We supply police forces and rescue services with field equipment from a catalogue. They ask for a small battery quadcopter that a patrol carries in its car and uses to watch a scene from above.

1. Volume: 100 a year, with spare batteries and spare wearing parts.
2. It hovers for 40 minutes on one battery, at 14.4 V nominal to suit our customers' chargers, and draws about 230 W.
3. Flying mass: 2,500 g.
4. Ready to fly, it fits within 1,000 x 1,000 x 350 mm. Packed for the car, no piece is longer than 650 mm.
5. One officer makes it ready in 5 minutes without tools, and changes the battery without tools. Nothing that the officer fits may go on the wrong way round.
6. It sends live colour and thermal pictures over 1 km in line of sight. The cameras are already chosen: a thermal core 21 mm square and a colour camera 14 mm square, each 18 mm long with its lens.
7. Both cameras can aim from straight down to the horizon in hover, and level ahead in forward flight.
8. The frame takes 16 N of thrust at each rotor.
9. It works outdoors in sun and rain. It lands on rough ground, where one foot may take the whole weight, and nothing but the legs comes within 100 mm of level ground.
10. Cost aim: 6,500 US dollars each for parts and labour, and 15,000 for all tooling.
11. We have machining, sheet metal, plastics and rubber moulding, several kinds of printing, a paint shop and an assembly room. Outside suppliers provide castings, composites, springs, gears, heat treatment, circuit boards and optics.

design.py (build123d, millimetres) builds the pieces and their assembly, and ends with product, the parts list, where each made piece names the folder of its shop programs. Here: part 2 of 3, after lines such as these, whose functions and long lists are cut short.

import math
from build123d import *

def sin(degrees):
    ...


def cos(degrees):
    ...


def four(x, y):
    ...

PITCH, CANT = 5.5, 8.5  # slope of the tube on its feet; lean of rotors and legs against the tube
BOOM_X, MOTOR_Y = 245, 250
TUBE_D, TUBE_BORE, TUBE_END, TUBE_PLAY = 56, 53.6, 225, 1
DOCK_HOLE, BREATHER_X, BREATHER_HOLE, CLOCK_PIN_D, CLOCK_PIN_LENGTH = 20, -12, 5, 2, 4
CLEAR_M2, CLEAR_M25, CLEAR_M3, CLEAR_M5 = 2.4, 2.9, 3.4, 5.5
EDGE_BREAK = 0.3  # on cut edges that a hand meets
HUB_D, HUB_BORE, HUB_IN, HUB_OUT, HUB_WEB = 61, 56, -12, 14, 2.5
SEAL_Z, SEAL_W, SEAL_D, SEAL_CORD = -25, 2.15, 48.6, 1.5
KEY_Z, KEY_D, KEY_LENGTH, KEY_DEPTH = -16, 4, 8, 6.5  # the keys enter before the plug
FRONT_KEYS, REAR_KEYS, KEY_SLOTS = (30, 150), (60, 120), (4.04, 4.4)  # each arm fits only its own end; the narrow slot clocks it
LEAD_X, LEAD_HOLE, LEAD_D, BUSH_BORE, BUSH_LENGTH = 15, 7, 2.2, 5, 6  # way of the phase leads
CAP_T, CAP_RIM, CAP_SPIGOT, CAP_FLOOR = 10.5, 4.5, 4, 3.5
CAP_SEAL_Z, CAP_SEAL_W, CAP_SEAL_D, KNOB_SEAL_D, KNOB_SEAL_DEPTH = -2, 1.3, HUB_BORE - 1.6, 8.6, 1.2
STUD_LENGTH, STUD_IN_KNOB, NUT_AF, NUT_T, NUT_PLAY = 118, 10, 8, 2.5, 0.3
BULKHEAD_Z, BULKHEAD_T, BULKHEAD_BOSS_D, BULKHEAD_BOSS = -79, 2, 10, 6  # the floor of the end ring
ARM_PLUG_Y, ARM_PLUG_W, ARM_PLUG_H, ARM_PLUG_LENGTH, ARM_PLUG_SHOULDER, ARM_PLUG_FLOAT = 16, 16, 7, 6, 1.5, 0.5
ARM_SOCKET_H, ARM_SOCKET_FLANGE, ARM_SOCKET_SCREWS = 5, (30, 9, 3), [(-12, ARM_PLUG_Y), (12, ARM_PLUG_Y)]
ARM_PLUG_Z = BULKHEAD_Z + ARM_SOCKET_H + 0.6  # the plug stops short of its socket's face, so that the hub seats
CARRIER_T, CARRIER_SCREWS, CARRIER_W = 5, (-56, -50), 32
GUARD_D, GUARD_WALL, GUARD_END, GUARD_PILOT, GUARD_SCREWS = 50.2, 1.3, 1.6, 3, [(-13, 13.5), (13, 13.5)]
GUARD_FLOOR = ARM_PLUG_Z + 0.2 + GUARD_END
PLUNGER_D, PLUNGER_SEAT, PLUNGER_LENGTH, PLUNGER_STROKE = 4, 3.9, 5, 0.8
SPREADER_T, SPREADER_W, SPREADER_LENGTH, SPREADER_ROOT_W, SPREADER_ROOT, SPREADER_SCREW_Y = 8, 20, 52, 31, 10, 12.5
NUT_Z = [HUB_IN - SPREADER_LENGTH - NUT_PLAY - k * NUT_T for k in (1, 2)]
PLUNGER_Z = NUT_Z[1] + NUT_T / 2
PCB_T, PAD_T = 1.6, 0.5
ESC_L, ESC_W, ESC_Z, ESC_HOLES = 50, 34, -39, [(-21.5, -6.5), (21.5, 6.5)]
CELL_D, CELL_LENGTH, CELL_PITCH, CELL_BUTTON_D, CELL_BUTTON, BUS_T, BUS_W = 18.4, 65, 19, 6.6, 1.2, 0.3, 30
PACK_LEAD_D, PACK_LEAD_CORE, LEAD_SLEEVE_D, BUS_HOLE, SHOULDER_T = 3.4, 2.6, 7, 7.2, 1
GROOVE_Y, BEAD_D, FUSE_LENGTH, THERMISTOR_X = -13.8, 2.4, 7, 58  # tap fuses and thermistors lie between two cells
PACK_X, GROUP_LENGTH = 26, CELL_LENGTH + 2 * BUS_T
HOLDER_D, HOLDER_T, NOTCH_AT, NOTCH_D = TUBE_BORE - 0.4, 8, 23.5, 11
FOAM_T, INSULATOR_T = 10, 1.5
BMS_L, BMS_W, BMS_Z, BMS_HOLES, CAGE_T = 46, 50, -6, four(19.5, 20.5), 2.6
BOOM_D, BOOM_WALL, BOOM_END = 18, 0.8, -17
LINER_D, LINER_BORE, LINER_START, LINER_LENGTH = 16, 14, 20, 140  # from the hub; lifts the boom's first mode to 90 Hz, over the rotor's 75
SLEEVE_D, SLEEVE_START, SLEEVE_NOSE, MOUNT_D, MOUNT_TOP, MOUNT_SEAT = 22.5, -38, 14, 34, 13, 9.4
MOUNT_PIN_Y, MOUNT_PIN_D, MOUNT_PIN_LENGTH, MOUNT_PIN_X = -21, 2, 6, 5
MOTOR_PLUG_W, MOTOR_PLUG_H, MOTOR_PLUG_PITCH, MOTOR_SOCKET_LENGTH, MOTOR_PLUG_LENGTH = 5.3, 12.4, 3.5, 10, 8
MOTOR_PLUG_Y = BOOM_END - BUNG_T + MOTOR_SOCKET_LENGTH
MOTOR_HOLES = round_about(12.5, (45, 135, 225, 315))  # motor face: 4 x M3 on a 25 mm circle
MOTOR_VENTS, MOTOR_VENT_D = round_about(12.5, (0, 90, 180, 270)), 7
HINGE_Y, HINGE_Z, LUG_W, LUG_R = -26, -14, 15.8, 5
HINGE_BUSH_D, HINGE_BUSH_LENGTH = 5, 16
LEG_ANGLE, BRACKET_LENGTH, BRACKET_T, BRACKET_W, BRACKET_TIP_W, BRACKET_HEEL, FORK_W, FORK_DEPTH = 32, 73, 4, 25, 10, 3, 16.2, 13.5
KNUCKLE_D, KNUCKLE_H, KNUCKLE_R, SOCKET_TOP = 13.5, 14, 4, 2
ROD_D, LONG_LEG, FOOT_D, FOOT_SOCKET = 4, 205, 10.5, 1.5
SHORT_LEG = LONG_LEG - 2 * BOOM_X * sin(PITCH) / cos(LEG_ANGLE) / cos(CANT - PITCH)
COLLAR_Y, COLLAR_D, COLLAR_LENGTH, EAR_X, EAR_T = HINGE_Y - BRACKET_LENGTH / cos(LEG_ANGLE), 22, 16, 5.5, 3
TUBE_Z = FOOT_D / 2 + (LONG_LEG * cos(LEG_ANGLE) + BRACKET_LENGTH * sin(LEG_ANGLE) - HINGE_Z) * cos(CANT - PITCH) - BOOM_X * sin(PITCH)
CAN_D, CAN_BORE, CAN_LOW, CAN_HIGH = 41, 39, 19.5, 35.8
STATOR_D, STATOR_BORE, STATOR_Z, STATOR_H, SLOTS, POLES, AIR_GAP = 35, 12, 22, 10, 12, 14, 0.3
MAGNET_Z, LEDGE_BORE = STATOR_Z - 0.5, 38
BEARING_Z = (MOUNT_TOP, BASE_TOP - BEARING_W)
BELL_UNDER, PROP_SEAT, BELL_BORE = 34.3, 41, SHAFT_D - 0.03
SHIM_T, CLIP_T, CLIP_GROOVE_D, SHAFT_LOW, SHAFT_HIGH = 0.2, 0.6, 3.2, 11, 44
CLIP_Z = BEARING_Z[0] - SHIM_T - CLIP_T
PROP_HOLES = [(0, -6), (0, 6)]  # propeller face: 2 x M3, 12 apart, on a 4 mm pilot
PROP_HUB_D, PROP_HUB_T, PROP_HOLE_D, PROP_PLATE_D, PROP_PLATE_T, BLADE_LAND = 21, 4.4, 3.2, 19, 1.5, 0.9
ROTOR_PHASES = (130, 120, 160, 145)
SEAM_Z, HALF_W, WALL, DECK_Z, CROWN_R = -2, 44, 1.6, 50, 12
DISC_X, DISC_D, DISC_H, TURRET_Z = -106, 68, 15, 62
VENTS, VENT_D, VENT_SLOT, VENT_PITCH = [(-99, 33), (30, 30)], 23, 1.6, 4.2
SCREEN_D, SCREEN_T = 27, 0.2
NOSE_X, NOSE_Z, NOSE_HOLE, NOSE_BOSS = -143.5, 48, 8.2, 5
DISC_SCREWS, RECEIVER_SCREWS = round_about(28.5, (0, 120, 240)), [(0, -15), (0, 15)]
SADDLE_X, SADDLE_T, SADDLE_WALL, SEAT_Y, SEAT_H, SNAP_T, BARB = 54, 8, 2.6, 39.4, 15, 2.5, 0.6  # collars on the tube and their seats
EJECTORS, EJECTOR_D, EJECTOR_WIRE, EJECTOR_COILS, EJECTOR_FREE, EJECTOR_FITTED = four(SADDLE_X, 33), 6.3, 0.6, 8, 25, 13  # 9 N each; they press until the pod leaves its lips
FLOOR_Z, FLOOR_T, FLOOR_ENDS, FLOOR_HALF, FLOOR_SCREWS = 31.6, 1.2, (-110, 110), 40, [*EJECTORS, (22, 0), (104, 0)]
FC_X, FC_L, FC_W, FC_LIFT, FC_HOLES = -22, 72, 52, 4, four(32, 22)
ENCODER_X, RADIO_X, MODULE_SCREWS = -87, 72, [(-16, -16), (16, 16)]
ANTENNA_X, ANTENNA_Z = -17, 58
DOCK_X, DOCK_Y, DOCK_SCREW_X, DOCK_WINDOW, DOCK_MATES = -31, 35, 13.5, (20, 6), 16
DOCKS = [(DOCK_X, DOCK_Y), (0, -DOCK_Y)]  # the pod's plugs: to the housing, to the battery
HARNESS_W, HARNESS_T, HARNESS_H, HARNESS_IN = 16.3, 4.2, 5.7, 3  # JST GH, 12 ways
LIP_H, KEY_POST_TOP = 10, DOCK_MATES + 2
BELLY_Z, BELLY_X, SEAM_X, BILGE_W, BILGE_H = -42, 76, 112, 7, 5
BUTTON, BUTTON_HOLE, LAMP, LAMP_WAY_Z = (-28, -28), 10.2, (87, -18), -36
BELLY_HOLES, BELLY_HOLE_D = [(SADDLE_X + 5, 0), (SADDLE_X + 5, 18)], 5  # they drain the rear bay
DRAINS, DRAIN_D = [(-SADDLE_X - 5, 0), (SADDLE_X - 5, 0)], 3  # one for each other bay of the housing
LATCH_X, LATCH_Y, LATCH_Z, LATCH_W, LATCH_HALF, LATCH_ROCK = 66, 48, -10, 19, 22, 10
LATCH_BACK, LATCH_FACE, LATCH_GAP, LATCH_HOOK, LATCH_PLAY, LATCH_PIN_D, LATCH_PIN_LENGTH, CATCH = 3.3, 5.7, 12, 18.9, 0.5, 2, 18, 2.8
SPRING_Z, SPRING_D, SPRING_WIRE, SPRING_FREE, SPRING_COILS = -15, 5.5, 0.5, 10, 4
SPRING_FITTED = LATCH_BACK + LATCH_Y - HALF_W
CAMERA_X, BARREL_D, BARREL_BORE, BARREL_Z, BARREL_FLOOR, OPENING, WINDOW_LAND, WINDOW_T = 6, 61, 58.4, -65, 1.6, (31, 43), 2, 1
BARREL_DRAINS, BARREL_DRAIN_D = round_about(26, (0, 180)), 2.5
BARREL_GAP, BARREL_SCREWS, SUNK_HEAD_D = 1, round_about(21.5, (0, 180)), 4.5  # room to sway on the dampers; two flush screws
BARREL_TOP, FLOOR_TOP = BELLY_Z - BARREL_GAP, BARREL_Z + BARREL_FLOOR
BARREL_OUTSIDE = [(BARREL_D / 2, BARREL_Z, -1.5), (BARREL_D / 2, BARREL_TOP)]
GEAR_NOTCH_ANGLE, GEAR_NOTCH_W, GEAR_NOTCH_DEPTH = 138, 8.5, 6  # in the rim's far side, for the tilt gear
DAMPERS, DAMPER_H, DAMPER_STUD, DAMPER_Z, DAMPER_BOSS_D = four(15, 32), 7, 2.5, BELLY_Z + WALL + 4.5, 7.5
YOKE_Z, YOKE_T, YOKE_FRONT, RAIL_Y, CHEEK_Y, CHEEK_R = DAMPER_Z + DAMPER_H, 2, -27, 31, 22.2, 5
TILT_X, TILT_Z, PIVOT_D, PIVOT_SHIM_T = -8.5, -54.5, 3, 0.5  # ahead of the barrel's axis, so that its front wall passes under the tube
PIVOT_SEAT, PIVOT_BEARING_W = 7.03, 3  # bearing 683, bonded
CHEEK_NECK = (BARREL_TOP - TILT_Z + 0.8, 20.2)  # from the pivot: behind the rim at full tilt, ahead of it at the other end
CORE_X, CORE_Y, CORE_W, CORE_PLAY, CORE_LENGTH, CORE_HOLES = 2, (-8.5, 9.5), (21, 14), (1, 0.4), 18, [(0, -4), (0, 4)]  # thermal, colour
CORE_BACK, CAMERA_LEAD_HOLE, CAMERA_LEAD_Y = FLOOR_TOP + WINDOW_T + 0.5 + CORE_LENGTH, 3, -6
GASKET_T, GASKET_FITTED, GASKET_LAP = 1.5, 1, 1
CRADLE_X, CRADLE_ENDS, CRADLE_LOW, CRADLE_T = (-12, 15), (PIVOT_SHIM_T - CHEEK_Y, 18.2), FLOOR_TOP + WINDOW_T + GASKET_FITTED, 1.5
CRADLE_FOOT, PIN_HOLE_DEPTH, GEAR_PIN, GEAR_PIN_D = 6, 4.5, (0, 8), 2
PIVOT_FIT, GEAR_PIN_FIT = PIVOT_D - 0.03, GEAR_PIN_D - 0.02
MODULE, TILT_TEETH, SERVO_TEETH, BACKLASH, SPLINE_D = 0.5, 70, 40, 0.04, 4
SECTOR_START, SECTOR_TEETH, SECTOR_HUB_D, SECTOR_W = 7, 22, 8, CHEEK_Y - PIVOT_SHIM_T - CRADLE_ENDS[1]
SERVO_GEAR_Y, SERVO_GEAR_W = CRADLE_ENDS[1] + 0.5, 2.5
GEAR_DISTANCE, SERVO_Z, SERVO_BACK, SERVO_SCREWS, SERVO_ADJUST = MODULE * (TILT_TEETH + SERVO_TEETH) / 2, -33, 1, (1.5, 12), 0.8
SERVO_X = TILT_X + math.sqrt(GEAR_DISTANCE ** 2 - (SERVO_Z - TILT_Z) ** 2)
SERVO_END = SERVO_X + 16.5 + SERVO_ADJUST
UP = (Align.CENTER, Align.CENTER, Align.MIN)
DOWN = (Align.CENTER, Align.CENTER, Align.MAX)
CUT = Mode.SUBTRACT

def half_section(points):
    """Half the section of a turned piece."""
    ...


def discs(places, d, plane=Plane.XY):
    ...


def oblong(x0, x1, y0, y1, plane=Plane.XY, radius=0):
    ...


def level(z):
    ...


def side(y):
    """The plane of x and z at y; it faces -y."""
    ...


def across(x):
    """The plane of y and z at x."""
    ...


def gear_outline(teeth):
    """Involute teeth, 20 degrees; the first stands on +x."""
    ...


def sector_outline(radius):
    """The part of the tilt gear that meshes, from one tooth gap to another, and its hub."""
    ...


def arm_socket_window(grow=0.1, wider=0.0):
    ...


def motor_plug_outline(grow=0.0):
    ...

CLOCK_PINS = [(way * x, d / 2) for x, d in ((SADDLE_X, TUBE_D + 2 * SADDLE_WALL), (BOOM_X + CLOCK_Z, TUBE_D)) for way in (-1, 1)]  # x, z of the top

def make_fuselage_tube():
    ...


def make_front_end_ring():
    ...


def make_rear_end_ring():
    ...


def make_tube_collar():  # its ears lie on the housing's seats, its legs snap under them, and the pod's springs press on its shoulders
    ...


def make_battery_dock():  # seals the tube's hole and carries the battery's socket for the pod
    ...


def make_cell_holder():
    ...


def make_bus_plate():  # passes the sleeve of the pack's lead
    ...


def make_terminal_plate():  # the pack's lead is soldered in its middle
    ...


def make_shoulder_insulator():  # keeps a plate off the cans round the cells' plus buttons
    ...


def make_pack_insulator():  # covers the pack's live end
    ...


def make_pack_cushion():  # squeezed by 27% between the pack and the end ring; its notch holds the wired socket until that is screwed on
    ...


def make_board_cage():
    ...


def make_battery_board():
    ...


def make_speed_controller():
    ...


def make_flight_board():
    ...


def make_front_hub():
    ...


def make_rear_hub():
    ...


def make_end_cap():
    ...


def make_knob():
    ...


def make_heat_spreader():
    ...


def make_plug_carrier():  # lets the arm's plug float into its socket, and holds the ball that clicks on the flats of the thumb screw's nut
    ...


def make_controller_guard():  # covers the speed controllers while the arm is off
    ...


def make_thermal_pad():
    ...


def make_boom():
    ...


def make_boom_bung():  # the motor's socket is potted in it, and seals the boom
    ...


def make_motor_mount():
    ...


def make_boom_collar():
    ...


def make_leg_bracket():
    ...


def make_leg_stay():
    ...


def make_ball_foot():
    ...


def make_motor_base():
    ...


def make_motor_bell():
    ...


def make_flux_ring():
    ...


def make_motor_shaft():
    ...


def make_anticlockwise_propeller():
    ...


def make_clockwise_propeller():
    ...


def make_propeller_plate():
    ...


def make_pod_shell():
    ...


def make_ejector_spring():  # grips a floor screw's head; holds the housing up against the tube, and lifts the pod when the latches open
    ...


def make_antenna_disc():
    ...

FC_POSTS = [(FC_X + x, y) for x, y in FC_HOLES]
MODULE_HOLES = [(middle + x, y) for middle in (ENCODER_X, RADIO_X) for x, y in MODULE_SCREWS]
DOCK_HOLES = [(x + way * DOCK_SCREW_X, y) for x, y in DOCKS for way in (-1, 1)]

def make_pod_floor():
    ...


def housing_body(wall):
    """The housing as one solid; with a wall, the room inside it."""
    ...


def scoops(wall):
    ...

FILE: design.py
def make_lower_housing():
    floor, inner, between = BELLY_Z + 1, HALF_W - WALL, SADDLE_X + SADDLE_T / 2 + 0.2
    bilge = [(HALF_W - BILGE_W - 0.3, floor), (HALF_W - 1, floor + BILGE_H - 0.4), (HALF_W - 1, SEAM_Z - SEAT_H - 6)]  # within the wall
    seat = [(SEAT_Y, SEAM_Z - SEAT_H), (SEAT_Y, SEAM_Z - 0.5), (SEAT_Y + 0.5, SEAM_Z), (HALF_W - 1, SEAM_Z), (HALF_W - 1, SEAM_Z - SEAT_H - HALF_W + 1 + SEAT_Y)]
    lip = [(inner + y, SEAM_Z + z) for y, z in ((0.5, -5), (0.5, 0), (-0.3, 0), (-0.3, LIP_H - 2), (-0.9, LIP_H), (-2.1, LIP_H), (-2.1, -2))]
    with BuildPart() as part:
        add(housing_body(0))
        for y in (-HALF_W, HALF_W - BILGE_W):  # skids at the front corners, flush with the belly
            with BuildSketch(side(y)):
                Polygon((-BELLY_X + 2, BELLY_Z), (-LATCH_X + 4, BELLY_Z), (-BELLY_X / 2, BELLY_Z + BILGE_H + 0.5), (-BELLY_X + 2, BELLY_Z + BILGE_H + 0.5), align=None)
            extrude(amount=-BILGE_W)
        add(scoops(0), mode=CUT)
        add(housing_body(WALL) - scoops(WALL), mode=CUT)
        for x in (-SADDLE_X, SADDLE_X):  # a web under each of the tube's collars
            with BuildSketch(across(x)):
                Polygon(*bilge, *[(-y, z) for y, z in bilge[::-1]], align=None)
                Circle(TUBE_D / 2 + SADDLE_WALL + 0.6, mode=CUT)
                with Locations((0, LAMP_WAY_Z)):
                    Circle(2.5, mode=CUT)
            extrude(amount=1.2, both=True)
        for x, way in four(SADDLE_X, 1):  # seats of the collars
            with BuildSketch(across(x)):
                Polygon(*[(way * y, z) for y, z in seat], align=None)
            extrude(amount=SADDLE_T / 2 + 2, both=True)
        extrude(discs([(0, 0)], TUBE_D + TUBE_PLAY, Plane.YZ), BOOM_X, both=True, mode=CUT)
        slope = math.degrees(math.atan2(SEAM_Z - BELLY_Z, SEAM_X + 1 - BELLY_X))
        for way in (-1, 1):  # the mouths round the tube are cut square to the end walls, which leaves no knife edge
            middle = SEAM_X + 1 - SEAM_Z / math.tan(math.radians(slope)) - 1 / sin(slope)
            with BuildSketch(Plane((way * middle, 0, 0), x_dir=(way * cos(slope), 0, sin(slope)), z_dir=(way * sin(slope), 0, -cos(slope)))):
                Ellipse(((TUBE_D + TUBE_PLAY) / 2 + 0.1) / sin(slope), (TUBE_D + TUBE_PLAY) / 2 + 0.1)
            extrude(amount=3, mode=CUT)
        for x0, x1 in ((-SEAM_X + 12, -between), (between, SEAM_X - 12), (DOCK_SCREW_X + 7, SADDLE_X - SADDLE_T)):  # lips guide the pod before its plugs meet
            for way in (-1, 1):
                with BuildSketch(across(x0)):
                    Polygon(*[(way * y, z) for y, z in lip], align=None)
                extrude(amount=x1 - x0, dir=(1, 0, 0))
        for way in (-1, 1):  # the lips' ends lead the collars in, and locate the tube lengthwise
            with BuildSketch(Plane.XZ):
                Polygon((way * between, SEAM_Z + 4), (way * (between + 2), SEAM_Z + LIP_H), (way * between, SEAM_Z + LIP_H), align=None)
            extrude(amount=HALF_W, both=True, mode=CUT)
        for way, y in four(1, DOCK_Y - 1):  # pegs locate the pod lengthwise
            with BuildSketch(side(y)):
                Polygon(*[(way * (SEAM_X + x), SEAM_Z + z) for x, z in ((-0.5, 0), (-1.7, 0), (-1.7, LIP_H - 3), (-3.2, LIP_H), (-5, LIP_H), (-5, -5))], align=None)
            extrude(amount=3, both=True)
        with BuildSketch(across(-DOCKS[1][0])):  # this post stops a pod or a tube that comes the wrong way round
            Polygon((DOCK_Y - 3, KEY_POST_TOP), (DOCK_Y - 3, SEAM_Z - 2), (HALF_W - 1, SEAM_Z - 13), (HALF_W - 1, SEAM_Z), (inner - 0.5, SEAM_Z), (DOCK_Y + 3, KEY_POST_TOP), align=None)
        extrude(amount=2.5, both=True)
        for x, y in four(LATCH_X, LATCH_Y):  # latch lugs and spring pegs
            out = math.copysign(1, y)
            with BuildSketch(across(x)):
                with Locations((y, LATCH_Z)):
                    Circle(3)
                    Polygon((0, 3), (0, -3), (-out * 5, -7), (-out * 5, 3), align=None)
                    Circle(LATCH_PIN_D / 2 + 0.05, mode=CUT)
            extrude(amount=LATCH_GAP / 2 - 0.3, both=True)
            extrude(discs([(x, LATCH_Z + SPRING_Z)], SPRING_D - 1.6, side(out * (HALF_W - 1))), -out * 2.5)
        for x, y in DOCK_HOLES[:2]:  # posts of the pod's socket
            extrude(oblong(x - 3.5, x + 3.5, y - 3.5, HALF_W - 1, level(SEAM_Z)), -7)
        extrude(discs(DOCK_HOLES[:2], 3.5, level(SEAM_Z)), -5.6, mode=CUT)
        belly = Plane((CAMERA_X, 0, BELLY_Z))
        extrude(discs([(0, 0)], BARREL_D + 2 * BARREL_GAP, belly), WALL, mode=CUT)
        bosses = Plane((CAMERA_X, 0, DAMPER_Z))  # the camera's dampers stand on these
        extrude(discs(DAMPERS, DAMPER_BOSS_D, bosses), floor - DAMPER_Z)
        extrude(discs(DAMPERS, 3.5, bosses), -5, mode=CUT)
        for places, d in ((DRAINS, DRAIN_D), (BELLY_HOLES, BELLY_HOLE_D)):
            extrude(discs(places, d, level(BELLY_Z)), WALL, mode=CUT)
        extrude(discs([BUTTON], BUTTON_HOLE, side(-HALF_W)), -WALL, mode=CUT)
        extrude(discs([LAMP], 5.2, side(-HALF_W)), -WALL, mode=CUT)
    return part.part


def make_latch():
    wall = HALF_W - LATCH_Y
    heel = (wall + LATCH_HALF * sin(LATCH_ROCK)) / cos(LATCH_ROCK)  # meets the housing when the latch is open
    with BuildPart() as part:
        with BuildSketch(Plane.YZ):
            Polygon((heel, -LATCH_HALF), (LATCH_FACE, -LATCH_HALF), (LATCH_FACE, LATCH_HALF), (wall + 2, LATCH_HALF), (wall + 0.3, LATCH_HOOK + 1), (wall + 0.3, 9),
                    (wall, 7.5), (wall, 3), (wall + 0.8, -2), align=None)
        extrude(amount=LATCH_W / 2, both=True)
        fillet(part.faces().sort_by(Axis.Y)[-1].edges().filter_by(Axis.X), 1.5)
        extrude(oblong(wall, LATCH_BACK, -LATCH_HALF + 2.4, LATCH_HOOK, Plane.YZ), LATCH_GAP / 2, both=True, mode=CUT)
        extrude(discs([(0, SPRING_Z)], SPRING_D - 1.6, side(LATCH_BACK)), 1.5)
        extrude(discs([(0, 0)], LATCH_PIN_D - 0.03, Plane.YZ), LATCH_W, both=True, mode=CUT)
    return part.part


def make_latch_spring():
    return ring(SPRING_D - 2 * SPRING_WIRE, SPRING_D, SPRING_FITTED)


# ================================================================ Camera
def barrel_opening():
    with BuildSketch() as sketch:
        SlotOverall(OPENING[1], OPENING[0], rotation=90)
    return sketch.sketch


def gear_notch():
    with BuildSketch() as sketch:
        with PolarLocations(BARREL_D / 2, 1, GEAR_NOTCH_ANGLE):
            Rectangle(12, GEAR_NOTCH_W)
    return sketch.sketch


BARREL_INSIDE = [(BARREL_BORE / 2, BARREL_TOP, EDGE_BREAK), (BARREL_BORE / 2, FLOOR_TOP)]


def make_camera_barrel():
    with BuildPart() as part:
        revolve(half_section([(0, BARREL_Z), *BARREL_OUTSIDE, *BARREL_INSIDE, (0, FLOOR_TOP)]), Axis.Z)
        extrude(barrel_opening(), BARREL_Z, mode=CUT)
        chamfer(part.faces().sort_by(Axis.Z)[0].inner_wires()[0].edges(), EDGE_BREAK)
        extrude(discs(BARREL_DRAINS, BARREL_DRAIN_D, level(BARREL_Z)), BARREL_FLOOR, mode=CUT)
        extrude(gear_notch(), BARREL_TOP - GEAR_NOTCH_DEPTH, mode=CUT)
        with Locations(*[Pos(x, y, BARREL_Z) * Rot(180, 0, 0) for x, y in BARREL_SCREWS]):
            CounterSinkHole(CLEAR_M2 / 2, SUNK_HEAD_D / 2, BARREL_FLOOR, 90)
    return part.part


def make_camera_yoke():  # its cheeks reach into the barrel from behind the pivot, so that the rim swings over them
    top, bar_low, bar_high, bar_end, (front, back) = YOKE_Z + YOKE_T, SERVO_Z - 3, SERVO_Z + 3.3, CHEEK_Y + 5, CHEEK_NECK
    cheek = [(0, -CHEEK_R), (front, 1 - CHEEK_R), (back, 4), (back, 16.5), (back + 5.5, 22), (back + 5.5, top - TILT_Z), (front - 6, top - TILT_Z), (front, 16), (front, CHEEK_R), (0, CHEEK_R)]
    with BuildPart() as part:
        for way in (-1, 1):
            extrude(oblong(YOKE_FRONT, SERVO_END + 3, way * CHEEK_Y, way * RAIL_Y, level(YOKE_Z)), YOKE_T)
            with BuildSketch(side(way * CHEEK_Y)):
                with Locations((TILT_X, TILT_Z)):
                    Circle(CHEEK_R)
                    Polygon(*cheek, align=None)
                with Locations((SERVO_X, SERVO_Z)):  # passes the screws of the servo and its gear
                    SlotCenterToCenter(2 * SERVO_ADJUST, 5.6, mode=CUT)
            extrude(amount=-way * PIVOT_BEARING_W)
        extrude(discs(DAMPERS, 7, level(YOKE_Z)), YOKE_T)
        for x, low in ((YOKE_FRONT, SERVO_Z), (SERVO_END, bar_low)):
            with BuildSketch(across(x)):
                Polygon((-bar_end, low), (bar_end, low), (bar_end, top), (CHEEK_Y, top), (CHEEK_Y - 3, bar_high), (3 - CHEEK_Y, bar_high), (-CHEEK_Y, top), (-bar_end, top), align=None)
            extrude(amount=3)
        extrude(oblong(SERVO_X - 2, SERVO_END + 1, SERVO_BACK - 2.4, SERVO_BACK, level(bar_low)), bar_high - bar_low)
        with BuildSketch(side(SERVO_BACK)):  # the servo slides in these slots to set the gears' mesh
            with Locations(*[(SERVO_X + x, SERVO_Z) for x in SERVO_SCREWS]):
                SlotCenterToCenter(2 * SERVO_ADJUST, CLEAR_M2)
        extrude(amount=2.4, mode=CUT)
        extrude(discs([(TILT_X, TILT_Z)], PIVOT_SEAT, side(0)), RAIL_Y, both=True, mode=CUT)
        extrude(discs(DAMPERS, CLEAR_M25, level(YOKE_Z)), YOKE_T, mode=CUT)
        extrude(discs([(CAMERA_LEAD_Y, SERVO_Z)], CAMERA_LEAD_HOLE, across(SERVO_END)), 3, mode=CUT)
    return part.part


CORES = [(CORE_X, y) for y in CORE_Y]
CORE_SCREWS = [(CORE_X + x, middle + y) for middle in CORE_Y for x, y in CORE_HOLES]
CRADLE_PINS = [((TILT_X, TILT_Z), PIVOT_FIT), ((TILT_X + GEAR_PIN[0], TILT_Z + GEAR_PIN[1]), GEAR_PIN_FIT)]  # on the gear's side
FOOT_SPAN = (BARREL_SCREWS[0][0] - CRADLE_FOOT / 2, BARREL_SCREWS[0][0] + CRADLE_FOOT / 2)


def cradle_outline():
    """The box and its two feet."""
    with BuildSketch() as sketch:
        add(oblong(*CRADLE_X, *CRADLE_ENDS))
        Rectangle(2 * FOOT_SPAN[1], CRADLE_FOOT)
        fillet([v for v in sketch.vertices() if abs(v.Y) < CRADLE_FOOT and abs(v.X) < FOOT_SPAN[0]], 4.5)
    return sketch.sketch


def cradle_pocket():
    """Room for both cameras; the corner that is left ahead of the colour camera takes the gear's pins."""
    back = CORE_X + CORE_W[0] / 2 + CORE_PLAY[0]
    with BuildSketch() as sketch:
        for y, width in zip(CORE_Y, CORE_W):
            add(oblong(CORE_X - width / 2 - CORE_PLAY[0], back, y - width / 2 - CORE_PLAY[1], y + width / 2 + CORE_PLAY[1]))
        fillet([v for v in sketch.vertices() if v.X < CORE_X - CORE_W[0] / 2 or abs(v.Y) > CORE_W[1]], 2.8)
    return sketch.sketch


def make_camera_cradle():  # shuts the cameras in over the windows, and carries the barrel; the leads are sealed in with neutral silicone
    left, right = CRADLE_ENDS
    with BuildPart() as part:
        extrude(Pos(0, 0, FLOOR_TOP) * cradle_outline(), CRADLE_FOOT)
        extrude(oblong(-FOOT_SPAN[0], FOOT_SPAN[0], left, right, level(FLOOR_TOP)), CRADLE_LOW - FLOOR_TOP, mode=CUT)
        extrude(oblong(*CRADLE_X, left, right, level(CRADLE_LOW)), CORE_BACK + CRADLE_T - CRADLE_LOW)
        extrude(Pos(0, 0, CRADLE_LOW) * cradle_pocket(), CORE_BACK - CRADLE_LOW, mode=CUT)
        extrude(discs(CORE_SCREWS, CLEAR_M2, level(CORE_BACK)), CRADLE_T, mode=CUT)
        extrude(discs(CORES, CAMERA_LEAD_HOLE, level(CORE_BACK)), CRADLE_T, mode=CUT)
        extrude(discs(BARREL_SCREWS, 2, level(FLOOR_TOP)), CRADLE_FOOT, mode=CUT)
        extrude(discs([(TILT_X, TILT_Z)], PIVOT_FIT, side(left)), -PIN_HOLE_DEPTH - 1, mode=CUT)
        for place, d in CRADLE_PINS:
            extrude(discs([place], d, side(right)), PIN_HOLE_DEPTH, mode=CUT)
    return part.part


def make_camera_gasket():  # self-adhesive closed-cell foam, squeezed by a third between the cradle and the windows
    (front, back), (left, right) = CRADLE_X, CRADLE_ENDS
    with BuildPart() as part:
        with BuildSketch():
            add(oblong(front - GASKET_LAP, back + GASKET_LAP, left - GASKET_LAP, right + GASKET_LAP, radius=3))
            add(cradle_pocket(), mode=CUT)
        extrude(amount=GASKET_T)
    return part.part


def make_tilt_gear():  # a sector, to clear the windows
    with BuildPart() as part:
        extrude(gear_outline(TILT_TEETH), SECTOR_W)
        extrude(sector_outline(MODULE * TILT_TEETH), SECTOR_W, mode=Mode.INTERSECT)
        Hole(PIVOT_D / 2 + 0.01)
        with Locations((GEAR_PIN[0], -GEAR_PIN[1])):
            Hole(GEAR_PIN_D / 2 + 0.01)
    return part.part


def make_servo_gear():
    with BuildPart() as part:
        extrude(gear_outline(SERVO_TEETH), SERVO_GEAR_W)
        Hole(SPLINE_D / 2 - 0.05)
    return part.part


# ================================================================ Bought parts
def ring(bore, d, height):
    with BuildPart() as part:
        Cylinder(d / 2, height, align=UP)
        Hole(bore / 2)
    return part.part


def screw(d, length, head_d, head_h, domed=False):
    with BuildPart() as part:
        Cylinder(head_d / 2, head_h, align=UP)
        fillet(part.edges().sort_by(Axis.Z)[-1], head_h * (0.8 if domed else 0.1))
        Cylinder(d / 2, length, align=DOWN)
        with BuildSketch(level(head_h)):
            RegularPolygon(0.36 * d, 6)
        extrude(amount=-head_h * 0.6, mode=CUT)
    return part.part


def sunk_screw(d, length, head_d):
    with BuildPart() as part:
        revolve(half_section([(0, 0), (head_d / 2, 0), (d / 2, (d - head_d) / 2), (d / 2, -length), (0, -length)]), Axis.Z)
        with BuildSketch():
            RegularPolygon(0.36 * d, 6)
        extrude(amount=-d / 2, mode=CUT)
    return part.part


def pin(d, length):
    with BuildPart() as part:
        Cylinder(d / 2, length, align=UP)
        chamfer(part.edges().filter_by(GeomType.CIRCLE), d / 10)
    return part.part


def turned(points):
    with BuildPart() as part:
        revolve(half_section(points), Axis.Z)
    return part.part


def bearing_outer(inner_d, d, width):
    r, shield = inner_d / 2 + 0.05, (inner_d + d) / 4
    return turned([(shield, 0), (d / 2, 0), (d / 2, width), (shield, width), (shield, width - 0.3), (r, width - 0.3), (r, 0.3), (shield, 0.3)])


def make_e_clip():
    with BuildPart() as part:
        with BuildSketch():
            Circle(3.5)
            Circle(CLIP_GROOVE_D / 2, mode=CUT)
            with Locations((2, 0)):
                Rectangle(4, 2.7, mode=CUT)
        extrude(amount=CLIP_T)
    return part.part


def o_ring(bore, cord):
    with BuildPart() as part:
        Torus((bore + cord) / 2, cord / 2)
    return part.part


def nut(d, across_flats, height):
    with BuildPart() as part:
        with BuildSketch():
            RegularPolygon(across_flats / 2, 6, major_radius=False)
            Circle(d / 2, mode=CUT)
        extrude(amount=height)
    return part.part


def leg_rod(leg):
    with BuildPart() as part:
        Cylinder(ROD_D / 2, SOCKET_TOP + leg + FOOT_SOCKET, align=DOWN)
    return part.part


def make_ball_plunger():
    with BuildPart() as part:
        Sphere(1.5, align=UP)
        extrude(discs([(0, 0)], PLUNGER_D, level(PLUNGER_STROKE)), PLUNGER_LENGTH)
    return part.part


def make_vent_screen():
    """As it lies on the wall, and on the foot of the crown."""
    inner, knee, radius = HALF_W - WALL - 0.03, DECK_Z - CROWN_R - VENTS[1][1], CROWN_R - WALL - 0.03
    with BuildPart() as part:
        with BuildSketch(Plane.YZ):
            for less, mode in ((0, Mode.ADD), (SCREEN_T, CUT)):
                with Locations((inner - radius, knee)):
                    SlotCenterPoint((0, -SCREEN_D), (0, 0), 2 * (radius - less), mode=mode)
            add(oblong(0, inner - radius / 2, -3 * SCREEN_D, SCREEN_D), mode=CUT)
        extrude(amount=SCREEN_D, both=True)
        extrude(discs([(0, 0)], SCREEN_D, Plane.XZ), -HALF_W, mode=Mode.INTERSECT)
    return part.part


def make_stator():
    with BuildPart() as part:
        with BuildSketch():
            Circle(STATOR_D / 2)
            Circle(STATOR_D / 2 - 1.2, mode=CUT)
            with PolarLocations(STATOR_D / 2, SLOTS, 180 / SLOTS):
                Rectangle(4, 1.8, mode=CUT)
            with PolarLocations(12.5, SLOTS):
                Rectangle(8.4, 2.4)
            Circle(9)
            Circle(STATOR_BORE / 2, mode=CUT)
        extrude(amount=STATOR_H)
        with BuildSketch(Plane.YZ.offset(9.6)):
            with Locations((0, STATOR_H / 2)):
                RectangleRounded(4.9, STATOR_H + 3.6, 2)
        coil = extrude(amount=6.2, mode=Mode.PRIVATE)
        with PolarLocations(0, SLOTS):
            add(coil)
    return part.part


def make_magnet_ring():
    with BuildPart() as part:
        with BuildSketch():
            Circle(CAN_BORE / 2 - 0.02)
            Circle(STATOR_D / 2 + AIR_GAP, mode=CUT)
            with PolarLocations(STATOR_D / 2 + AIR_GAP, POLES):
                Rectangle(2.4, 1.2, mode=CUT)
        extrude(amount=STATOR_H + 1)
    return part.part

def make_arm_socket():
    width, height, thick = ARM_SOCKET_FLANGE
    with BuildPart() as part:
        extrude(arm_socket_window(0), ARM_SOCKET_H)
        extrude(oblong(-width / 2, width / 2, ARM_PLUG_Y - height / 2, ARM_PLUG_Y + height / 2, radius=3), -thick)
        extrude(arm_socket_window(-1.2), ARM_SOCKET_H, mode=CUT)
        extrude(discs(ARM_SOCKET_SCREWS, 2.5), -thick, mode=CUT)
    return part.part


def make_arm_plug():
    with BuildPart() as part:
        extrude(arm_socket_window(0), ARM_PLUG_LENGTH)
        extrude(Pos(0, 0, ARM_PLUG_LENGTH) * arm_socket_window(0, ARM_PLUG_SHOULDER), GUARD_FLOOR + 0.1 - ARM_PLUG_Z - ARM_PLUG_LENGTH)
        extrude(arm_socket_window(-1.3), -4.4)
        chamfer(part.faces().sort_by(Axis.Z)[0].edges(), 0.6)
    return part.part


def make_motor_socket():
    with BuildPart() as part:
        extrude(motor_plug_outline(), MOTOR_SOCKET_LENGTH)
        extrude(motor_plug_outline(-0.8), 5, mode=CUT)
    return part.part


def make_motor_plug():
    with BuildPart() as part:
        extrude(motor_plug_outline(), -MOTOR_PLUG_LENGTH)
        extrude(motor_plug_outline(-0.78), 4.8)
        chamfer(part.faces().sort_by(Axis.Z)[-1].edges(), 0.4)
    return part.part


def make_pod_socket():
    with BuildPart() as part:
        extrude(oblong(-17, 17, -3.8, 3.8, radius=1), 2)
        extrude(oblong(-10, 10, -3.8, 3.8, radius=1), DOCK_MATES - SEAM_Z)
        extrude(oblong(-8.7, 8.7, -2.7, 2.7, level(DOCK_MATES - SEAM_Z), 1), -6, mode=CUT)
        chamfer(part.faces().sort_by(Axis.Z)[-1].inner_wires()[0].edges(), 0.6)
        extrude(oblong(-HARNESS_W / 2 + 0.02, HARNESS_W / 2 - 0.02, -HARNESS_T / 2 + 0.02, HARNESS_T / 2 - 0.02, radius=0.48), HARNESS_IN, mode=CUT)
        extrude(discs([(-DOCK_SCREW_X, 0), (DOCK_SCREW_X, 0)], CLEAR_M25), 2, mode=CUT)
    return part.part


def make_pod_plug():
    with BuildPart() as part:
        extrude(oblong(-17, 17, -3.8, 3.8, radius=1), -6)
        extrude(oblong(-10, 10, -3.8, 3.8, radius=1), DOCK_MATES + 0.5 - FLOOR_Z)
        extrude(oblong(-8.6, 8.6, -2.6, 2.6, radius=1), DOCK_MATES - 5 - FLOOR_Z)
        chamfer(part.faces().sort_by(Axis.Z)[0].edges(), 0.8)
        extrude(discs([(-DOCK_SCREW_X, 0), (DOCK_SCREW_X, 0)], 2.5), -6, mode=CUT)
    return part.part


def finned_module(length, width, height):
    with BuildPart() as part:
        extrude(oblong(-length / 2, length / 2, -width / 2, width / 2, radius=2), height)
        with Locations((0, 0, height)):
            with GridLocations(0, 4, 1, 7):
                Box(length, 2, 3, align=DOWN, mode=CUT)
        extrude(discs(MODULE_SCREWS, 2.5), 6, mode=CUT)
    return part.part


def make_satellite_receiver():
    with BuildPart() as part:
        Cylinder(23, 6, align=UP)
        extrude(oblong(-12.5, 12.5, -12.5, 12.5, level(6), 2), 4)
        extrude(discs(RECEIVER_SCREWS, 2.5), 5, mode=CUT)
    return part.part


def slab(x0, x1, y0, y1, height, radius=1):
    with BuildPart() as part:
        extrude(oblong(x0, x1, y0, y1, radius=radius), height)
    return part.part


def camera_core(width, depth, lens_d):
    with BuildPart() as part:
        extrude(oblong(-width / 2, width / 2, -width / 2, width / 2, radius=1), -depth)
        Cylinder(lens_d / 2, CORE_LENGTH, align=DOWN)
        extrude(discs([(0, 0)], lens_d - 3, level(-CORE_LENGTH)), 0.8, mode=CUT)
        extrude(discs(CORE_HOLES, 2), -4, mode=CUT)
    return part.part


def make_servo_case():  # held by two tapped holes in its back, in place of lugs
    with BuildPart() as part:
        extrude(oblong(-4, 16, -3.5, 3.5, side(SERVO_BACK), 1), -16.6)
        extrude(discs([(x, 0) for x in SERVO_SCREWS], 2, side(SERVO_BACK)), -4.5, mode=CUT)
        extrude(discs([(0, 0)], SPLINE_D + 0.05, side(SERVO_BACK + 16.6)), 4, mode=CUT)
    return part.part


def make_servo_output():
    with BuildPart() as part:
        Cylinder(SPLINE_D / 2, SERVO_GEAR_W - 0.05, align=UP)
        Cylinder(SPLINE_D / 2, 5, align=DOWN)
        with Locations((0, 0, -0.5)):
            Cylinder(3, 0.5, align=UP)
        extrude(discs([(0, 0)], 2, level(SERVO_GEAR_W)), -5, mode=CUT)
    return part.part


def make_damper():
    with BuildPart() as part:
        Cylinder(3, DAMPER_H, align=UP)
        Cylinder(1.25, DAMPER_STUD, align=DOWN)
        extrude(discs([(0, 0)], 2.5, level(DAMPER_H)), -4.5, mode=CUT)
    return part.part


# ================================================================ Assembly
if __name__ == "__main__":
    frame = Pos(0, 0, TUBE_Z) * Rot(0, PITCH, 0)
    along = frame * Plane.YZ.location
    booms = [frame * Pos(x, 0, 0) for x in (-BOOM_X, BOOM_X)]
    roots = [boom * Rot(0, 0, turn) * Plane.YZ.location for boom, turn in zip(booms, (180, 0))]
    ARM_OF = (0, 1, 1, 0)  # rotors: near left, near right, far right, far left
    tips = [booms[arm] * Rot(0, -CANT, 0) * Rot(0, 0, turn) * Pos(0, MOTOR_Y, 0) for arm, turn in zip(ARM_OF, (180, 180, 0, 0))]
    rotors = [tip * Rot(0, 0, phase) for tip, phase in zip(tips, ROTOR_PHASES)]
    legs = [tip * Pos(0, HINGE_Y, HINGE_Z) * Rot(LEG_ANGLE, 0, 0) * Rot(0, 0, 180) for tip in tips]
    knuckles = [leg * Pos(0, BRACKET_LENGTH, 0) * Rot(0, 0, turn) for leg, turn in zip(legs, (180, 0, 180, 0))]
    spreaders = [root * Pos(0, 0, HUB_IN) * Rot(0, -90, 0) for root in roots]
    pads = [bar * Pos(ESC_Z - HUB_IN, 0, 0) * Rot(0, turn, 0) * Pos(0, 0, SPREADER_T / 2) for bar in spreaders for turn in (0, 180)]
    groups = [along * Pos(0, 0, x) for x in (-PACK_X - 2 * GROUP_LENGTH, -PACK_X - GROUP_LENGTH, PACK_X, PACK_X + GROUP_LENGTH)]
    holder_places = [way * x - HOLDER_T / 2 for way in (-1, 1) for x in (PACK_X + HOLDER_T / 2, PACK_X + GROUP_LENGTH, PACK_X + 2 * GROUP_LENGTH - HOLDER_T / 2)]
    latches = [frame * Pos(x, y, LATCH_Z) * Rot(0, 0, 180 if y < 0 else 0) for x, y in four(LATCH_X, LATCH_Y)]
    camera, turret, docks = frame * Pos(CAMERA_X, 0, 0), frame * Pos(DISC_X, 0, TURRET_Z), [frame * Pos(x, y, 0) for x, y in DOCKS]
    cradle, servo, floor = camera * Pos(TILT_X, 0, TILT_Z), camera * Pos(SERVO_X, 0, SERVO_Z), frame * Pos(0, 0, FLOOR_Z)
    OVER, TO_FAR, TO_NEAR, TO_LEFT, TO_RIGHT = Rot(180, 0, 0), Rot(-90, 0, 0), Rot(90, 0, 0), Rot(0, -90, 0), Rot(0, 90, 0)  # where a piece's z points
    MESH = math.degrees(math.atan2(SERVO_Z - TILT_Z, SERVO_X - TILT_X))
    SERVO_PHASE = (-MESH + 180 + 180 / SERVO_TEETH + (-MESH % (360 / TILT_TEETH)) * TILT_TEETH / SERVO_TEETH) % (360 / SERVO_TEETH)
    pivots = [cradle * turn * Pos(0, 0, CHEEK_Y) for turn in (TO_NEAR, TO_FAR)]
    sector, spline = cradle * Pos(0, CRADLE_ENDS[1], 0) * TO_FAR, servo * Pos(0, SERVO_GEAR_Y, 0) * TO_FAR
    keys = [root * Rot(0, 0, angle) * Pos(TUBE_D / 2 - 0.2, 0, KEY_Z) * TO_LEFT for root, angles in zip(roots, (FRONT_KEYS, REAR_KEYS)) for angle in angles]
    pack_end, window_x, window_y = PACK_X + 2 * GROUP_LENGTH, OPENING[0] / 2 + WINDOW_LAND, OPENING[1] / 2 + WINDOW_LAND
    plate_places = [group * Pos(0, 0, z) for group in groups for z in (0, GROUP_LENGTH - BUS_T)]
    taps = [(-PACK_X - GROUP_LENGTH + BUS_T, 1), (PACK_X, -1), (PACK_X + GROUP_LENGTH - BUS_T, -1)]  # x of each tap's fuse, and the way it points

    end_cap, knob, boom, spreader, guard = make_end_cap(), make_knob(), make_boom(), make_heat_spreader(), make_controller_guard()
    holder, bus, terminal, shoulder = make_cell_holder(), make_bus_plate(), make_terminal_plate(), make_shoulder_insulator()
    cushion, pad, controller, insulator, bung = make_pack_cushion(), make_thermal_pad(), make_speed_controller(), make_pack_insulator(), make_boom_bung()
    mount, collar, bracket, stay, foot, tube_collar = make_motor_mount(), make_boom_collar(), make_leg_bracket(), make_leg_stay(), make_ball_foot(), make_tube_collar()
    base, bell, flux_ring, shaft, prop_plate = make_motor_base(), make_motor_bell(), make_flux_ring(), make_motor_shaft(), make_propeller_plate()
    long_rod, short_rod, latch, latch_spring, ejector = leg_rod(LONG_LEG), leg_rod(SHORT_LEG), make_latch(), make_latch_spring(), make_ejector_spring()
    anticlockwise, clockwise, stator, magnets = make_anticlockwise_propeller(), make_clockwise_propeller(), make_stator(), make_magnet_ring()
    arm_socket, arm_plug, carrier, e_clip, damper = make_arm_socket(), make_arm_plug(), make_plug_carrier(), make_e_clip(), make_damper()
    motor_socket, motor_plug, pod_socket, pod_plug = make_motor_socket(), make_motor_plug(), make_pod_socket(), make_pod_plug()
    plunger, screen, thin_nut, patch = make_ball_plunger(), make_vent_screen(), nut(5, NUT_AF, NUT_T), turned([(0, 0), (4.5, 0), (4.5, SCREEN_T), (0, SCREEN_T)])
    bush, hinge_bush, liner = ring(BUSH_BORE, LEAD_HOLE - 0.05, BUSH_LENGTH), ring(2.1, HINGE_BUSH_D, HINGE_BUSH_LENGTH), ring(LINER_BORE, LINER_D, LINER_LENGTH)
    lead_sleeve, tap_fuse, thermistor = ring(LEAD_SLEEVE_D - 1, LEAD_SLEEVE_D, 2 * GROUP_LENGTH + 2), pin(BEAD_D, FUSE_LENGTH), pin(BEAD_D, 4)
    hub_seal, cap_seal, knob_seal = o_ring(48, SEAL_CORD), o_ring(54, 1), o_ring(5, SEAL_CORD)
    harness_plug = slab(-HARNESS_W / 2, HARNESS_W / 2, -HARNESS_T / 2, HARNESS_T / 2, HARNESS_H, 0.5)
    breather = turned([(0, -2.5), (BREATHER_HOLE / 2 - 0.05, -2.5), (BREATHER_HOLE / 2 - 0.05, 0), (4, 0), (4, 1.5, 0.5), (0, 1.5)])
    cell = turned([(0, 0), (CELL_D / 2, 0, 0.4), (CELL_D / 2, CELL_LENGTH - CELL_BUTTON, 0.4), (CELL_BUTTON_D / 2, CELL_LENGTH - CELL_BUTTON),
                   (CELL_BUTTON_D / 2, CELL_LENGTH), (0, CELL_LENGTH)])
    button = turned([(0, -12), (5, -12), (5, 0), (7.5, 0), (7.5, 3, 0.8), (4.5, 3), (4.5, 6, -1.5), (0, 6)])
    lamp = turned([(0, 0), (2.9, 0), (2.9, 1), (2.5, 1), (2.5, 8.6, -2.4), (0, 8.6)])
    nose_socket = turned([(0, -9), (4, -9), (4, 0), (5.5, 0), (5.5, 2), (4.8, 2), (4.8, 9, 0.6), (3, 9), (3, 5), (0, 5)])
    inner_684, outer_684, inner_683, outer_683 = ring(4, 5.6, 4), bearing_outer(5.6, 9, 4), ring(3, 4.3, 3), bearing_outer(4.3, 7, 3)
    shim, stud, standoff, insert_m3, insert_m25 = ring(4, 5.6, SHIM_T), pin(5, STUD_LENGTH), ring(2.5, 4.2, FC_LIFT), ring(3, 4, 4), ring(2.5, 3.5, 4)
    insert_m3, insert_m25, stud = (Part() + [Pos(0, 0, -s.bounding_box().size.Z) * s] for s in (insert_m3, insert_m25, stud))
    m2x4, m2x6, m2x25, tapping = screw(2, 4, 4, 1.6, True), screw(2, 6, 4, 1.6, True), screw(2, 25, 3.8, 2), screw(2.2, 6.5, 4.2, 1.8, True)
    m25x5, m25x6, m25x8 = (screw(2.5, length, 4.7, 1.4, True) for length in (5, 6, 8))
    m3x5, m3x8, m3x10, sunk_m2x6 = screw(3, 5, 5.5, 3), screw(3, 8, 5.5, 3), screw(3, 10, 5.7, 1.65, True), sunk_screw(2, 6, SUNK_HEAD_D)
    washer_m2, washer_m3, pivot_shim = ring(2.2, 5, 0.3), ring(3.2, 7, 0.5), ring(3.05, 4.3, PIVOT_SHIM_T)
    key, mount_pin, latch_pin, clock_pin = pin(KEY_D, KEY_LENGTH), pin(MOUNT_PIN_D, MOUNT_PIN_LENGTH), pin(LATCH_PIN_D, LATCH_PIN_LENGTH), pin(CLOCK_PIN_D, CLOCK_PIN_LENGTH)

    assembly = Compound(children=[
        frame * make_fuselage_tube(),  # Fuselage tube-1
        *[frame * Pos(x, 0, 0) * tube_collar for x in (-SADDLE_X, SADDLE_X)],  # Tube collar
        *[frame * Pos(x, 0, z - CLOCK_PIN_LENGTH) * clock_pin for x, z in CLOCK_PINS],  # Clocking pin
        frame * Pos(DOCKS[1][0], 0, 0) * make_battery_dock(),  # Battery dock-1
        frame * Pos(BREATHER_X, 0, TUBE_D / 2) * breather,  # Breather vent-1
        frame * make_board_cage(),  # Board cage-1
        frame * Pos(0, 0, BMS_Z) * make_battery_board(),  # Battery board-1
        *[frame * Pos(x, y, BMS_Z + PCB_T) * tapping for x, y in BMS_HOLES],  # Cage screw
        *[group * Pos(x, y, BUS_T) * cell for group in groups for x, y in four(CELL_PITCH / 2, CELL_PITCH / 2)],  # Battery cell
        *[place * bus for place in plate_places[1:-1]],  # Bus plate
        *[place * terminal for place in (plate_places[0], plate_places[-1])],  # Terminal plate
        *[group * Pos(0, 0, BUS_T + CELL_LENGTH - CELL_BUTTON) * shoulder for group in groups],  # Shoulder insulator
        *[root * Pos(0, 0, pack_end - BUS_T - BOOM_X) * OVER * lead_sleeve for root in roots],  # Lead sleeve
        *[frame * Pos(x, GROOVE_Y, 0) * Rot(0, 90 * way, 0) * tap_fuse for x, way in taps],  # Tap fuse
        *[frame * Pos(way * THERMISTOR_X, GROOVE_Y, 0) * Rot(0, 90 * way, 0) * thermistor for way in (-1, 1)],  # Cell thermistor
        *[along * Pos(0, 0, z) * holder for z in holder_places],  # Cell holder
        *[root * Pos(0, 0, pack_end - BOOM_X) * insulator for root in roots],  # Pack insulator
        *[root * Pos(0, 0, (pack_end + INSULATOR_T - BOOM_X + BULKHEAD_Z - FOAM_T) / 2) * cushion for root in roots],  # Pack cushion
        *[root * Pos(0, 0, BULKHEAD_Z) * arm_socket for root in roots],  # Arm socket
        roots[0] * Pos(0, 0, HUB_IN) * make_front_end_ring(),  # Front end ring-1
        roots[1] * Pos(0, 0, HUB_IN) * make_rear_end_ring(),  # Rear end ring-1
        *[root * Pos(x, y, BULKHEAD_Z + BULKHEAD_T) * m25x5 for root in roots for x, y in ARM_SOCKET_SCREWS],  # Arm socket screw
        *[root * Pos(0, 0, BULKHEAD_Z - BULKHEAD_BOSS) * OVER * patch for root in roots],  # Vent patch
        *[root * Pos(0, 0, ARM_PLUG_Z) * arm_plug for root in roots],  # Arm plug
        *[root * carrier for root in roots],  # Plug carrier
        *[root * Pos(0, SPREADER_W / 2 + CARRIER_T, z) * TO_FAR * m25x8 for root in roots for z in CARRIER_SCREWS],  # Carrier screw
        *[root * Pos(0, NUT_AF / 2, PLUNGER_Z) * TO_FAR * plunger for root in roots],  # Ball plunger
        *[root * guard for root in roots],  # Controller guard
        *[root * Pos(x, y, GUARD_FLOOR - GUARD_END) * OVER * tapping for root in roots for x, y in GUARD_SCREWS],  # Guard screw
        roots[0] * make_front_hub(),  # Front hub-1
        roots[1] * make_rear_hub(),  # Rear hub-1
        *[root * Pos(0, 0, SEAL_Z) * hub_seal for root in roots],  # Hub seal
        *[place * key for place in keys],  # Hub key
        *[root * Pos(x, 0, HUB_IN - 0.5) * bush for root in roots for x in (-LEAD_X, LEAD_X)],  # Hub lead bush
        *[root * Pos(0, 0, HUB_OUT) * end_cap for root in roots],  # End cap
        *[root * Pos(0, 0, HUB_OUT + CAP_SEAL_Z) * cap_seal for root in roots],  # Cap seal
        *[root * Pos(0, 0, HUB_OUT + CAP_T - KNOB_SEAL_DEPTH / 2) * knob_seal for root in roots],  # Knob seal
        roots[0] * Pos(0, 0, HUB_OUT + CAP_T) * knob,  # White knob-1
        roots[1] * Pos(0, 0, HUB_OUT + CAP_T) * knob,  # Black knob-1
        *[root * Pos(0, 0, HUB_OUT + CAP_T + STUD_IN_KNOB) * stud for root in roots],  # Thumb screw stud
        *[root * Pos(0, 0, z) * thin_nut for root in roots for z in NUT_Z],  # Stud nut
        *[bar * spreader for bar in spreaders],  # Heat spreader
        *[root * Pos(0, y, HUB_IN + HUB_WEB) * m25x6 for root in roots for y in (-SPREADER_SCREW_Y, SPREADER_SCREW_Y)],  # Spreader screw
        *[place * pad for place in pads],  # Thermal pad
        *[place * Pos(0, 0, PAD_T) * controller for place in pads],  # Speed controller
        *[place * Pos(x, y, PAD_T + PCB_T) * m25x6 for place in pads for x, y in ESC_HOLES],  # Controller screw
        *[place * boom for place in booms],  # Boom
        *[tip * Pos(0, COLLAR_Y, 0) * collar for tip in tips],  # Boom collar
        *[tip * Pos(0, LINER_START - MOTOR_Y, 0) * TO_FAR * liner for tip in tips],  # Boom liner
        *[tip * Pos(0, BOOM_END, 0) * TO_NEAR * bung for tip in tips],  # Boom bung
        *[tip * Pos(0, MOTOR_PLUG_Y, 0) * TO_NEAR * motor_socket for tip in tips],  # Motor socket
        *[tip * Pos(0, MOTOR_PLUG_Y, 0) * TO_NEAR * motor_plug for tip in tips],  # Motor plug
        *[tip * mount for tip in tips],  # Motor mount
        *[tip * Pos(way * MOUNT_PIN_X, MOUNT_PIN_Y, 0) * Rot(0, 90 * way, 0) * mount_pin for tip in tips for way in (-1, 1)],  # Mount pin
        *[leg * Pos(-HINGE_BUSH_LENGTH / 2, 0, 0) * TO_RIGHT * hinge_bush for leg in legs],  # Hinge bush
        *[leg * bracket for leg in legs],  # Leg bracket
        *[leg * Pos(-BRACKET_W / 2, 0, 0) * TO_LEFT * m2x25 for leg in legs],  # Leg screw
        *[knuckle * stay for knuckle in knuckles],  # Leg stay
        *[knuckles[k] * Pos(0, 0, SOCKET_TOP) * long_rod for k in (0, 3)],  # Long leg rod
        *[knuckles[k] * Pos(0, 0, SOCKET_TOP) * short_rod for k in (1, 2)],  # Short leg rod
        *[knuckle * Pos(0, 0, -(LONG_LEG, SHORT_LEG)[arm]) * foot for knuckle, arm in zip(knuckles, ARM_OF)],  # Ball foot
        *[tip * base for tip in tips],  # Motor base
        *[tip * Pos(*MOTOR_VENTS[1], MOUNT_TOP) * bush for tip in tips],  # Motor lead bush
        *[tip * Pos(x, y, MOUNT_SEAT - 0.5) * washer_m3 for tip in tips for x, y in MOTOR_HOLES],  # Motor washer
        *[tip * Pos(x, y, MOUNT_SEAT - 0.5) * OVER * m3x8 for tip in tips for x, y in MOTOR_HOLES],  # Motor screw
        *[tip * Pos(0, 0, STATOR_Z) * stator for tip in tips],  # Motor stator
        *[tip * Pos(0, 0, z) * outer_684 for tip in tips for z in BEARING_Z],  # Motor bearing outer ring
        *[rotor * Pos(0, 0, z) * inner_684 for rotor in rotors for z in BEARING_Z],  # Motor bearing inner ring
        *[rotor * shaft for rotor in rotors],  # Motor shaft
        *[rotor * Pos(0, 0, CLIP_Z + CLIP_T) * shim for rotor in rotors],  # Shaft shim
        *[rotor * Pos(0, 0, CLIP_Z) * e_clip for rotor in rotors],  # Shaft clip
        *[rotor * bell for rotor in rotors],  # Motor bell
        *[rotor * flux_ring for rotor in rotors[0::2]],  # Bright flux ring
        *[rotor * flux_ring for rotor in rotors[1::2]],  # Black flux ring
        *[rotor * Pos(0, 0, MAGNET_Z) * magnets for rotor in rotors],  # Motor magnet rotor
        *[rotor * Pos(0, 0, PROP_SEAT) * anticlockwise for rotor in rotors[0::2]],  # Anticlockwise propeller
        *[rotor * Pos(0, 0, PROP_SEAT) * clockwise for rotor in rotors[1::2]],  # Clockwise propeller
        *[rotor * Pos(0, 0, PROP_SEAT + PROP_HUB_T) * prop_plate for rotor in rotors],  # Propeller plate
        *[rotor * Pos(x, y, PROP_SEAT + PROP_HUB_T + PROP_PLATE_T) * m3x10 for rotor in rotors for x, y in PROP_HOLES],  # Propeller screw
        frame * make_lower_housing(),  # Lower housing-1
        *[frame * Pos(x, y, SEAM_Z) * insert_m25 for x, y in DOCK_HOLES],  # Socket insert
        *[dock * Pos(0, 0, SEAM_Z) * pod_socket for dock in docks],  # Pod socket
        *[dock * Pos(0, 0, SEAM_Z + HARNESS_IN - HARNESS_H) * harness_plug for dock in docks],  # Harness plug
        *[frame * Pos(x, y, SEAM_Z + 2) * m25x6 for x, y in DOCK_HOLES],  # Socket screw
        frame * Pos(BUTTON[0], -HALF_W, BUTTON[1]) * TO_NEAR * button,  # Power button-1
        frame * Pos(BUTTON[0], -HALF_W + WALL, BUTTON[1]) * TO_FAR * nut(10, 12, 2),  # Button nut-1
        frame * Pos(LAMP[0], -HALF_W + WALL + 1, LAMP[1]) * TO_NEAR * lamp,  # Status lamp-1
        *[place * latch for place in latches],  # Latch
        *[place * Pos(-LATCH_PIN_LENGTH / 2, 0, 0) * TO_RIGHT * latch_pin for place in latches],  # Latch pin
        *[place * Pos(0, HALF_W - LATCH_Y, SPRING_Z) * TO_FAR * latch_spring for place in latches],  # Latch spring
        camera * make_camera_barrel(),  # Camera barrel-1
        *[camera * Pos(x, y, BARREL_Z) * OVER * sunk_m2x6 for x, y in BARREL_SCREWS],  # Barrel screw
        camera * Pos(0, 0, FLOOR_TOP) * slab(-window_x, window_x, -window_y, -0.02, WINDOW_T, 4),  # Thermal window-1
        camera * Pos(0, 0, FLOOR_TOP) * slab(-window_x, window_x, 0.02, window_y, WINDOW_T, 4),  # Colour window-1
        camera * Pos(0, 0, FLOOR_TOP + WINDOW_T) * make_camera_gasket(),  # Camera gasket-1
        *[camera * Pos(x, y, DAMPER_Z) * insert_m25 for x, y in DAMPERS],  # Damper insert
        *[camera * Pos(x, y, DAMPER_Z) * damper for x, y in DAMPERS],  # Camera damper
        camera * make_camera_yoke(),  # Camera yoke-1
        *[camera * Pos(x, y, YOKE_Z + YOKE_T) * m25x6 for x, y in DAMPERS],  # Yoke screw
        *[pivot * outer_683 for pivot in pivots],  # Tilt bearing outer ring
        *[pivot * inner_683 for pivot in pivots],  # Tilt bearing inner ring
        pivots[0] * Pos(0, 0, -3) * pin(PIVOT_D, 6),  # Short pivot pin-1
        pivots[1] * Pos(0, 0, -7) * pin(PIVOT_D, 10),  # Long pivot pin-1
        *[pivot * Pos(0, 0, -PIVOT_SHIM_T) * pivot_shim for pivot in pivots],  # Pivot shim
        camera * make_camera_cradle(),  # Camera cradle-1
        camera * Pos(*CORES[0], CORE_BACK) * camera_core(CORE_W[0], 11, 14),  # Thermal camera-1
        camera * Pos(*CORES[1], CORE_BACK) * camera_core(CORE_W[1], 9, 12),  # Colour camera-1
        *[camera * Pos(x, y, CORE_BACK + CRADLE_T) * m2x4 for x, y in CORE_SCREWS],  # Camera screw
        sector * make_tilt_gear(),  # Tilt gear-1
        sector * Pos(GEAR_PIN[0], -GEAR_PIN[1], SECTOR_W - 6) * pin(GEAR_PIN_D, 6),  # Gear pin-1
        servo * make_servo_case(),  # Tilt servo case-1
        spline * make_servo_output(),  # Tilt servo output-1
        spline * Rot(0, 0, SERVO_PHASE) * make_servo_gear(),  # Servo gear-1
        spline * Pos(0, 0, SERVO_GEAR_W) * washer_m2,  # Gear washer-1
        spline * Pos(0, 0, SERVO_GEAR_W + 0.3) * m2x4,  # Gear screw-1
        *[servo * Pos(x, SERVO_BACK - 2.4, 0) * TO_NEAR * m2x6 for x in SERVO_SCREWS],  # Servo screw
        frame * make_pod_shell(),  # Pod shell-1
        *[frame * Pos(VENTS[1][0], 0, VENTS[1][1]) * Rot(0, 0, turn) * screen for turn in (180, 0)],  # Vent screen
        *[floor * Pos(x, y, FLOOR_T) * OVER * insert_m3 for x, y in FLOOR_SCREWS],  # Floor insert
        floor * make_pod_floor(),  # Pod floor-1
        *[floor * Pos(x, y, -EJECTOR_FITTED) * ejector for x, y in EJECTORS],  # Ejector spring
        *[floor * Pos(x, y, 0) * OVER * m3x5 for x, y in FLOOR_SCREWS],  # Floor screw
        *[floor * Pos(x, y, 0) * standoff for x, y in FC_POSTS],  # Board standoff
        floor * Pos(FC_X, 0, FC_LIFT) * make_flight_board(),  # Flight board-1
        *[floor * Pos(x, y, FC_LIFT + PCB_T) * m25x5 for x, y in FC_POSTS],  # Board screw
        floor * Pos(ENCODER_X, 0, FLOOR_T) * finned_module(42, 42, 13),  # Video processor-1
        floor * Pos(RADIO_X, 0, FLOOR_T) * finned_module(50, 40, 12),  # Radio module-1
        *[floor * Pos(x, y, 0) * OVER * m25x6 for x, y in MODULE_HOLES],  # Module screw
        *[dock * Pos(0, 0, FLOOR_Z) * pod_plug for dock in docks],  # Pod plug
        *[floor * Pos(x, y, FLOOR_T) * m25x6 for x, y in DOCK_HOLES],  # Plug screw
        frame * Pos(ANTENNA_X, 0, ANTENNA_Z) * TO_NEAR * slab(-20, 20, 0, 28, 1),  # Link antenna-1
        frame * Pos(NOSE_X, 0, NOSE_Z) * TO_LEFT * nose_socket,  # Service socket-1
        frame * Pos(NOSE_X + NOSE_BOSS, 0, NOSE_Z) * TO_RIGHT * nut(8, 10, 2),  # Socket nut-1
        turret * make_satellite_receiver(),  # Satellite receiver-1
        turret * make_antenna_disc(),  # Antenna disc-1
        *[turret * Pos(x, y, 0) * OVER * insert_m25 for x, y in DISC_SCREWS],  # Disc insert
        *[turret * Pos(x, y, -WALL) * OVER * m25x6 for x, y in DISC_SCREWS + RECEIVER_SCREWS],  # Turret screw
    ])

    # ============================================================ Product
    def at(place, *point):
        return [round(v, 3) for v in (place * Pos(*(point or (0, 0, 0)))).position]

    def way(place, *direction):
        return [round(v, 5) for v in ((place * Pos(*direction)).position - place.position).normalized()]

    def nth(name, k, each=1):
        """The copies of a piece that belong to the k-th motor, arm or latch."""
        return [f"{name}-{k * each + n + 1}" for n in range(each)]

    def one(name, k=0):
        return f"{name}-{k + 1}"

    def put(copies, place, direction, travel):
        return {"put": [copies] if isinstance(copies, str) else copies, "from": way(place, *direction), "travel": travel}

    def threaded(copy, place, *moves):
        """Put in by several straight moves, given from its place outward."""
        return {"put": [copy], "path": [[round(v, 3) for v in (place * Pos(*move)).position - place.position] for move in moves]}

    def group(name, first, *steps):
        return {"group": name, "steps": [{"put": [first]}, *steps]}

    def lead(d, colour, body, *points):
        """A cable through points, each (place, x, y, z) and a direction there; a point may name another body last."""
        return {"d": d, "finish": f"{colour} rubber", "through": [[p[3] if len(p) > 3 else body, at(p[0], *p[1]), way(p[0], *p[2])] for p in points]}

    def tapped(d, pitch, places, depth):
        return [{"male": False, "d": d, "pitch": pitch, "from": list(p), "to": [a + b for a, b in zip(p, depth)]} for p in places]

    def panel_thread(male, d, pitch, end):
        return [{"male": male, "d": d, "pitch": pitch, "from": [0, 0, 0], "to": [0, 0, end]}]

    def made(material, finish, folder=None, **more):
        return {"material": material, "finish": finish, "folder": folder, **more}

    def unit(name, grams, finish="black plastic", **more):
        return {"bought": name, "grams": grams, "finish": finish, **more}
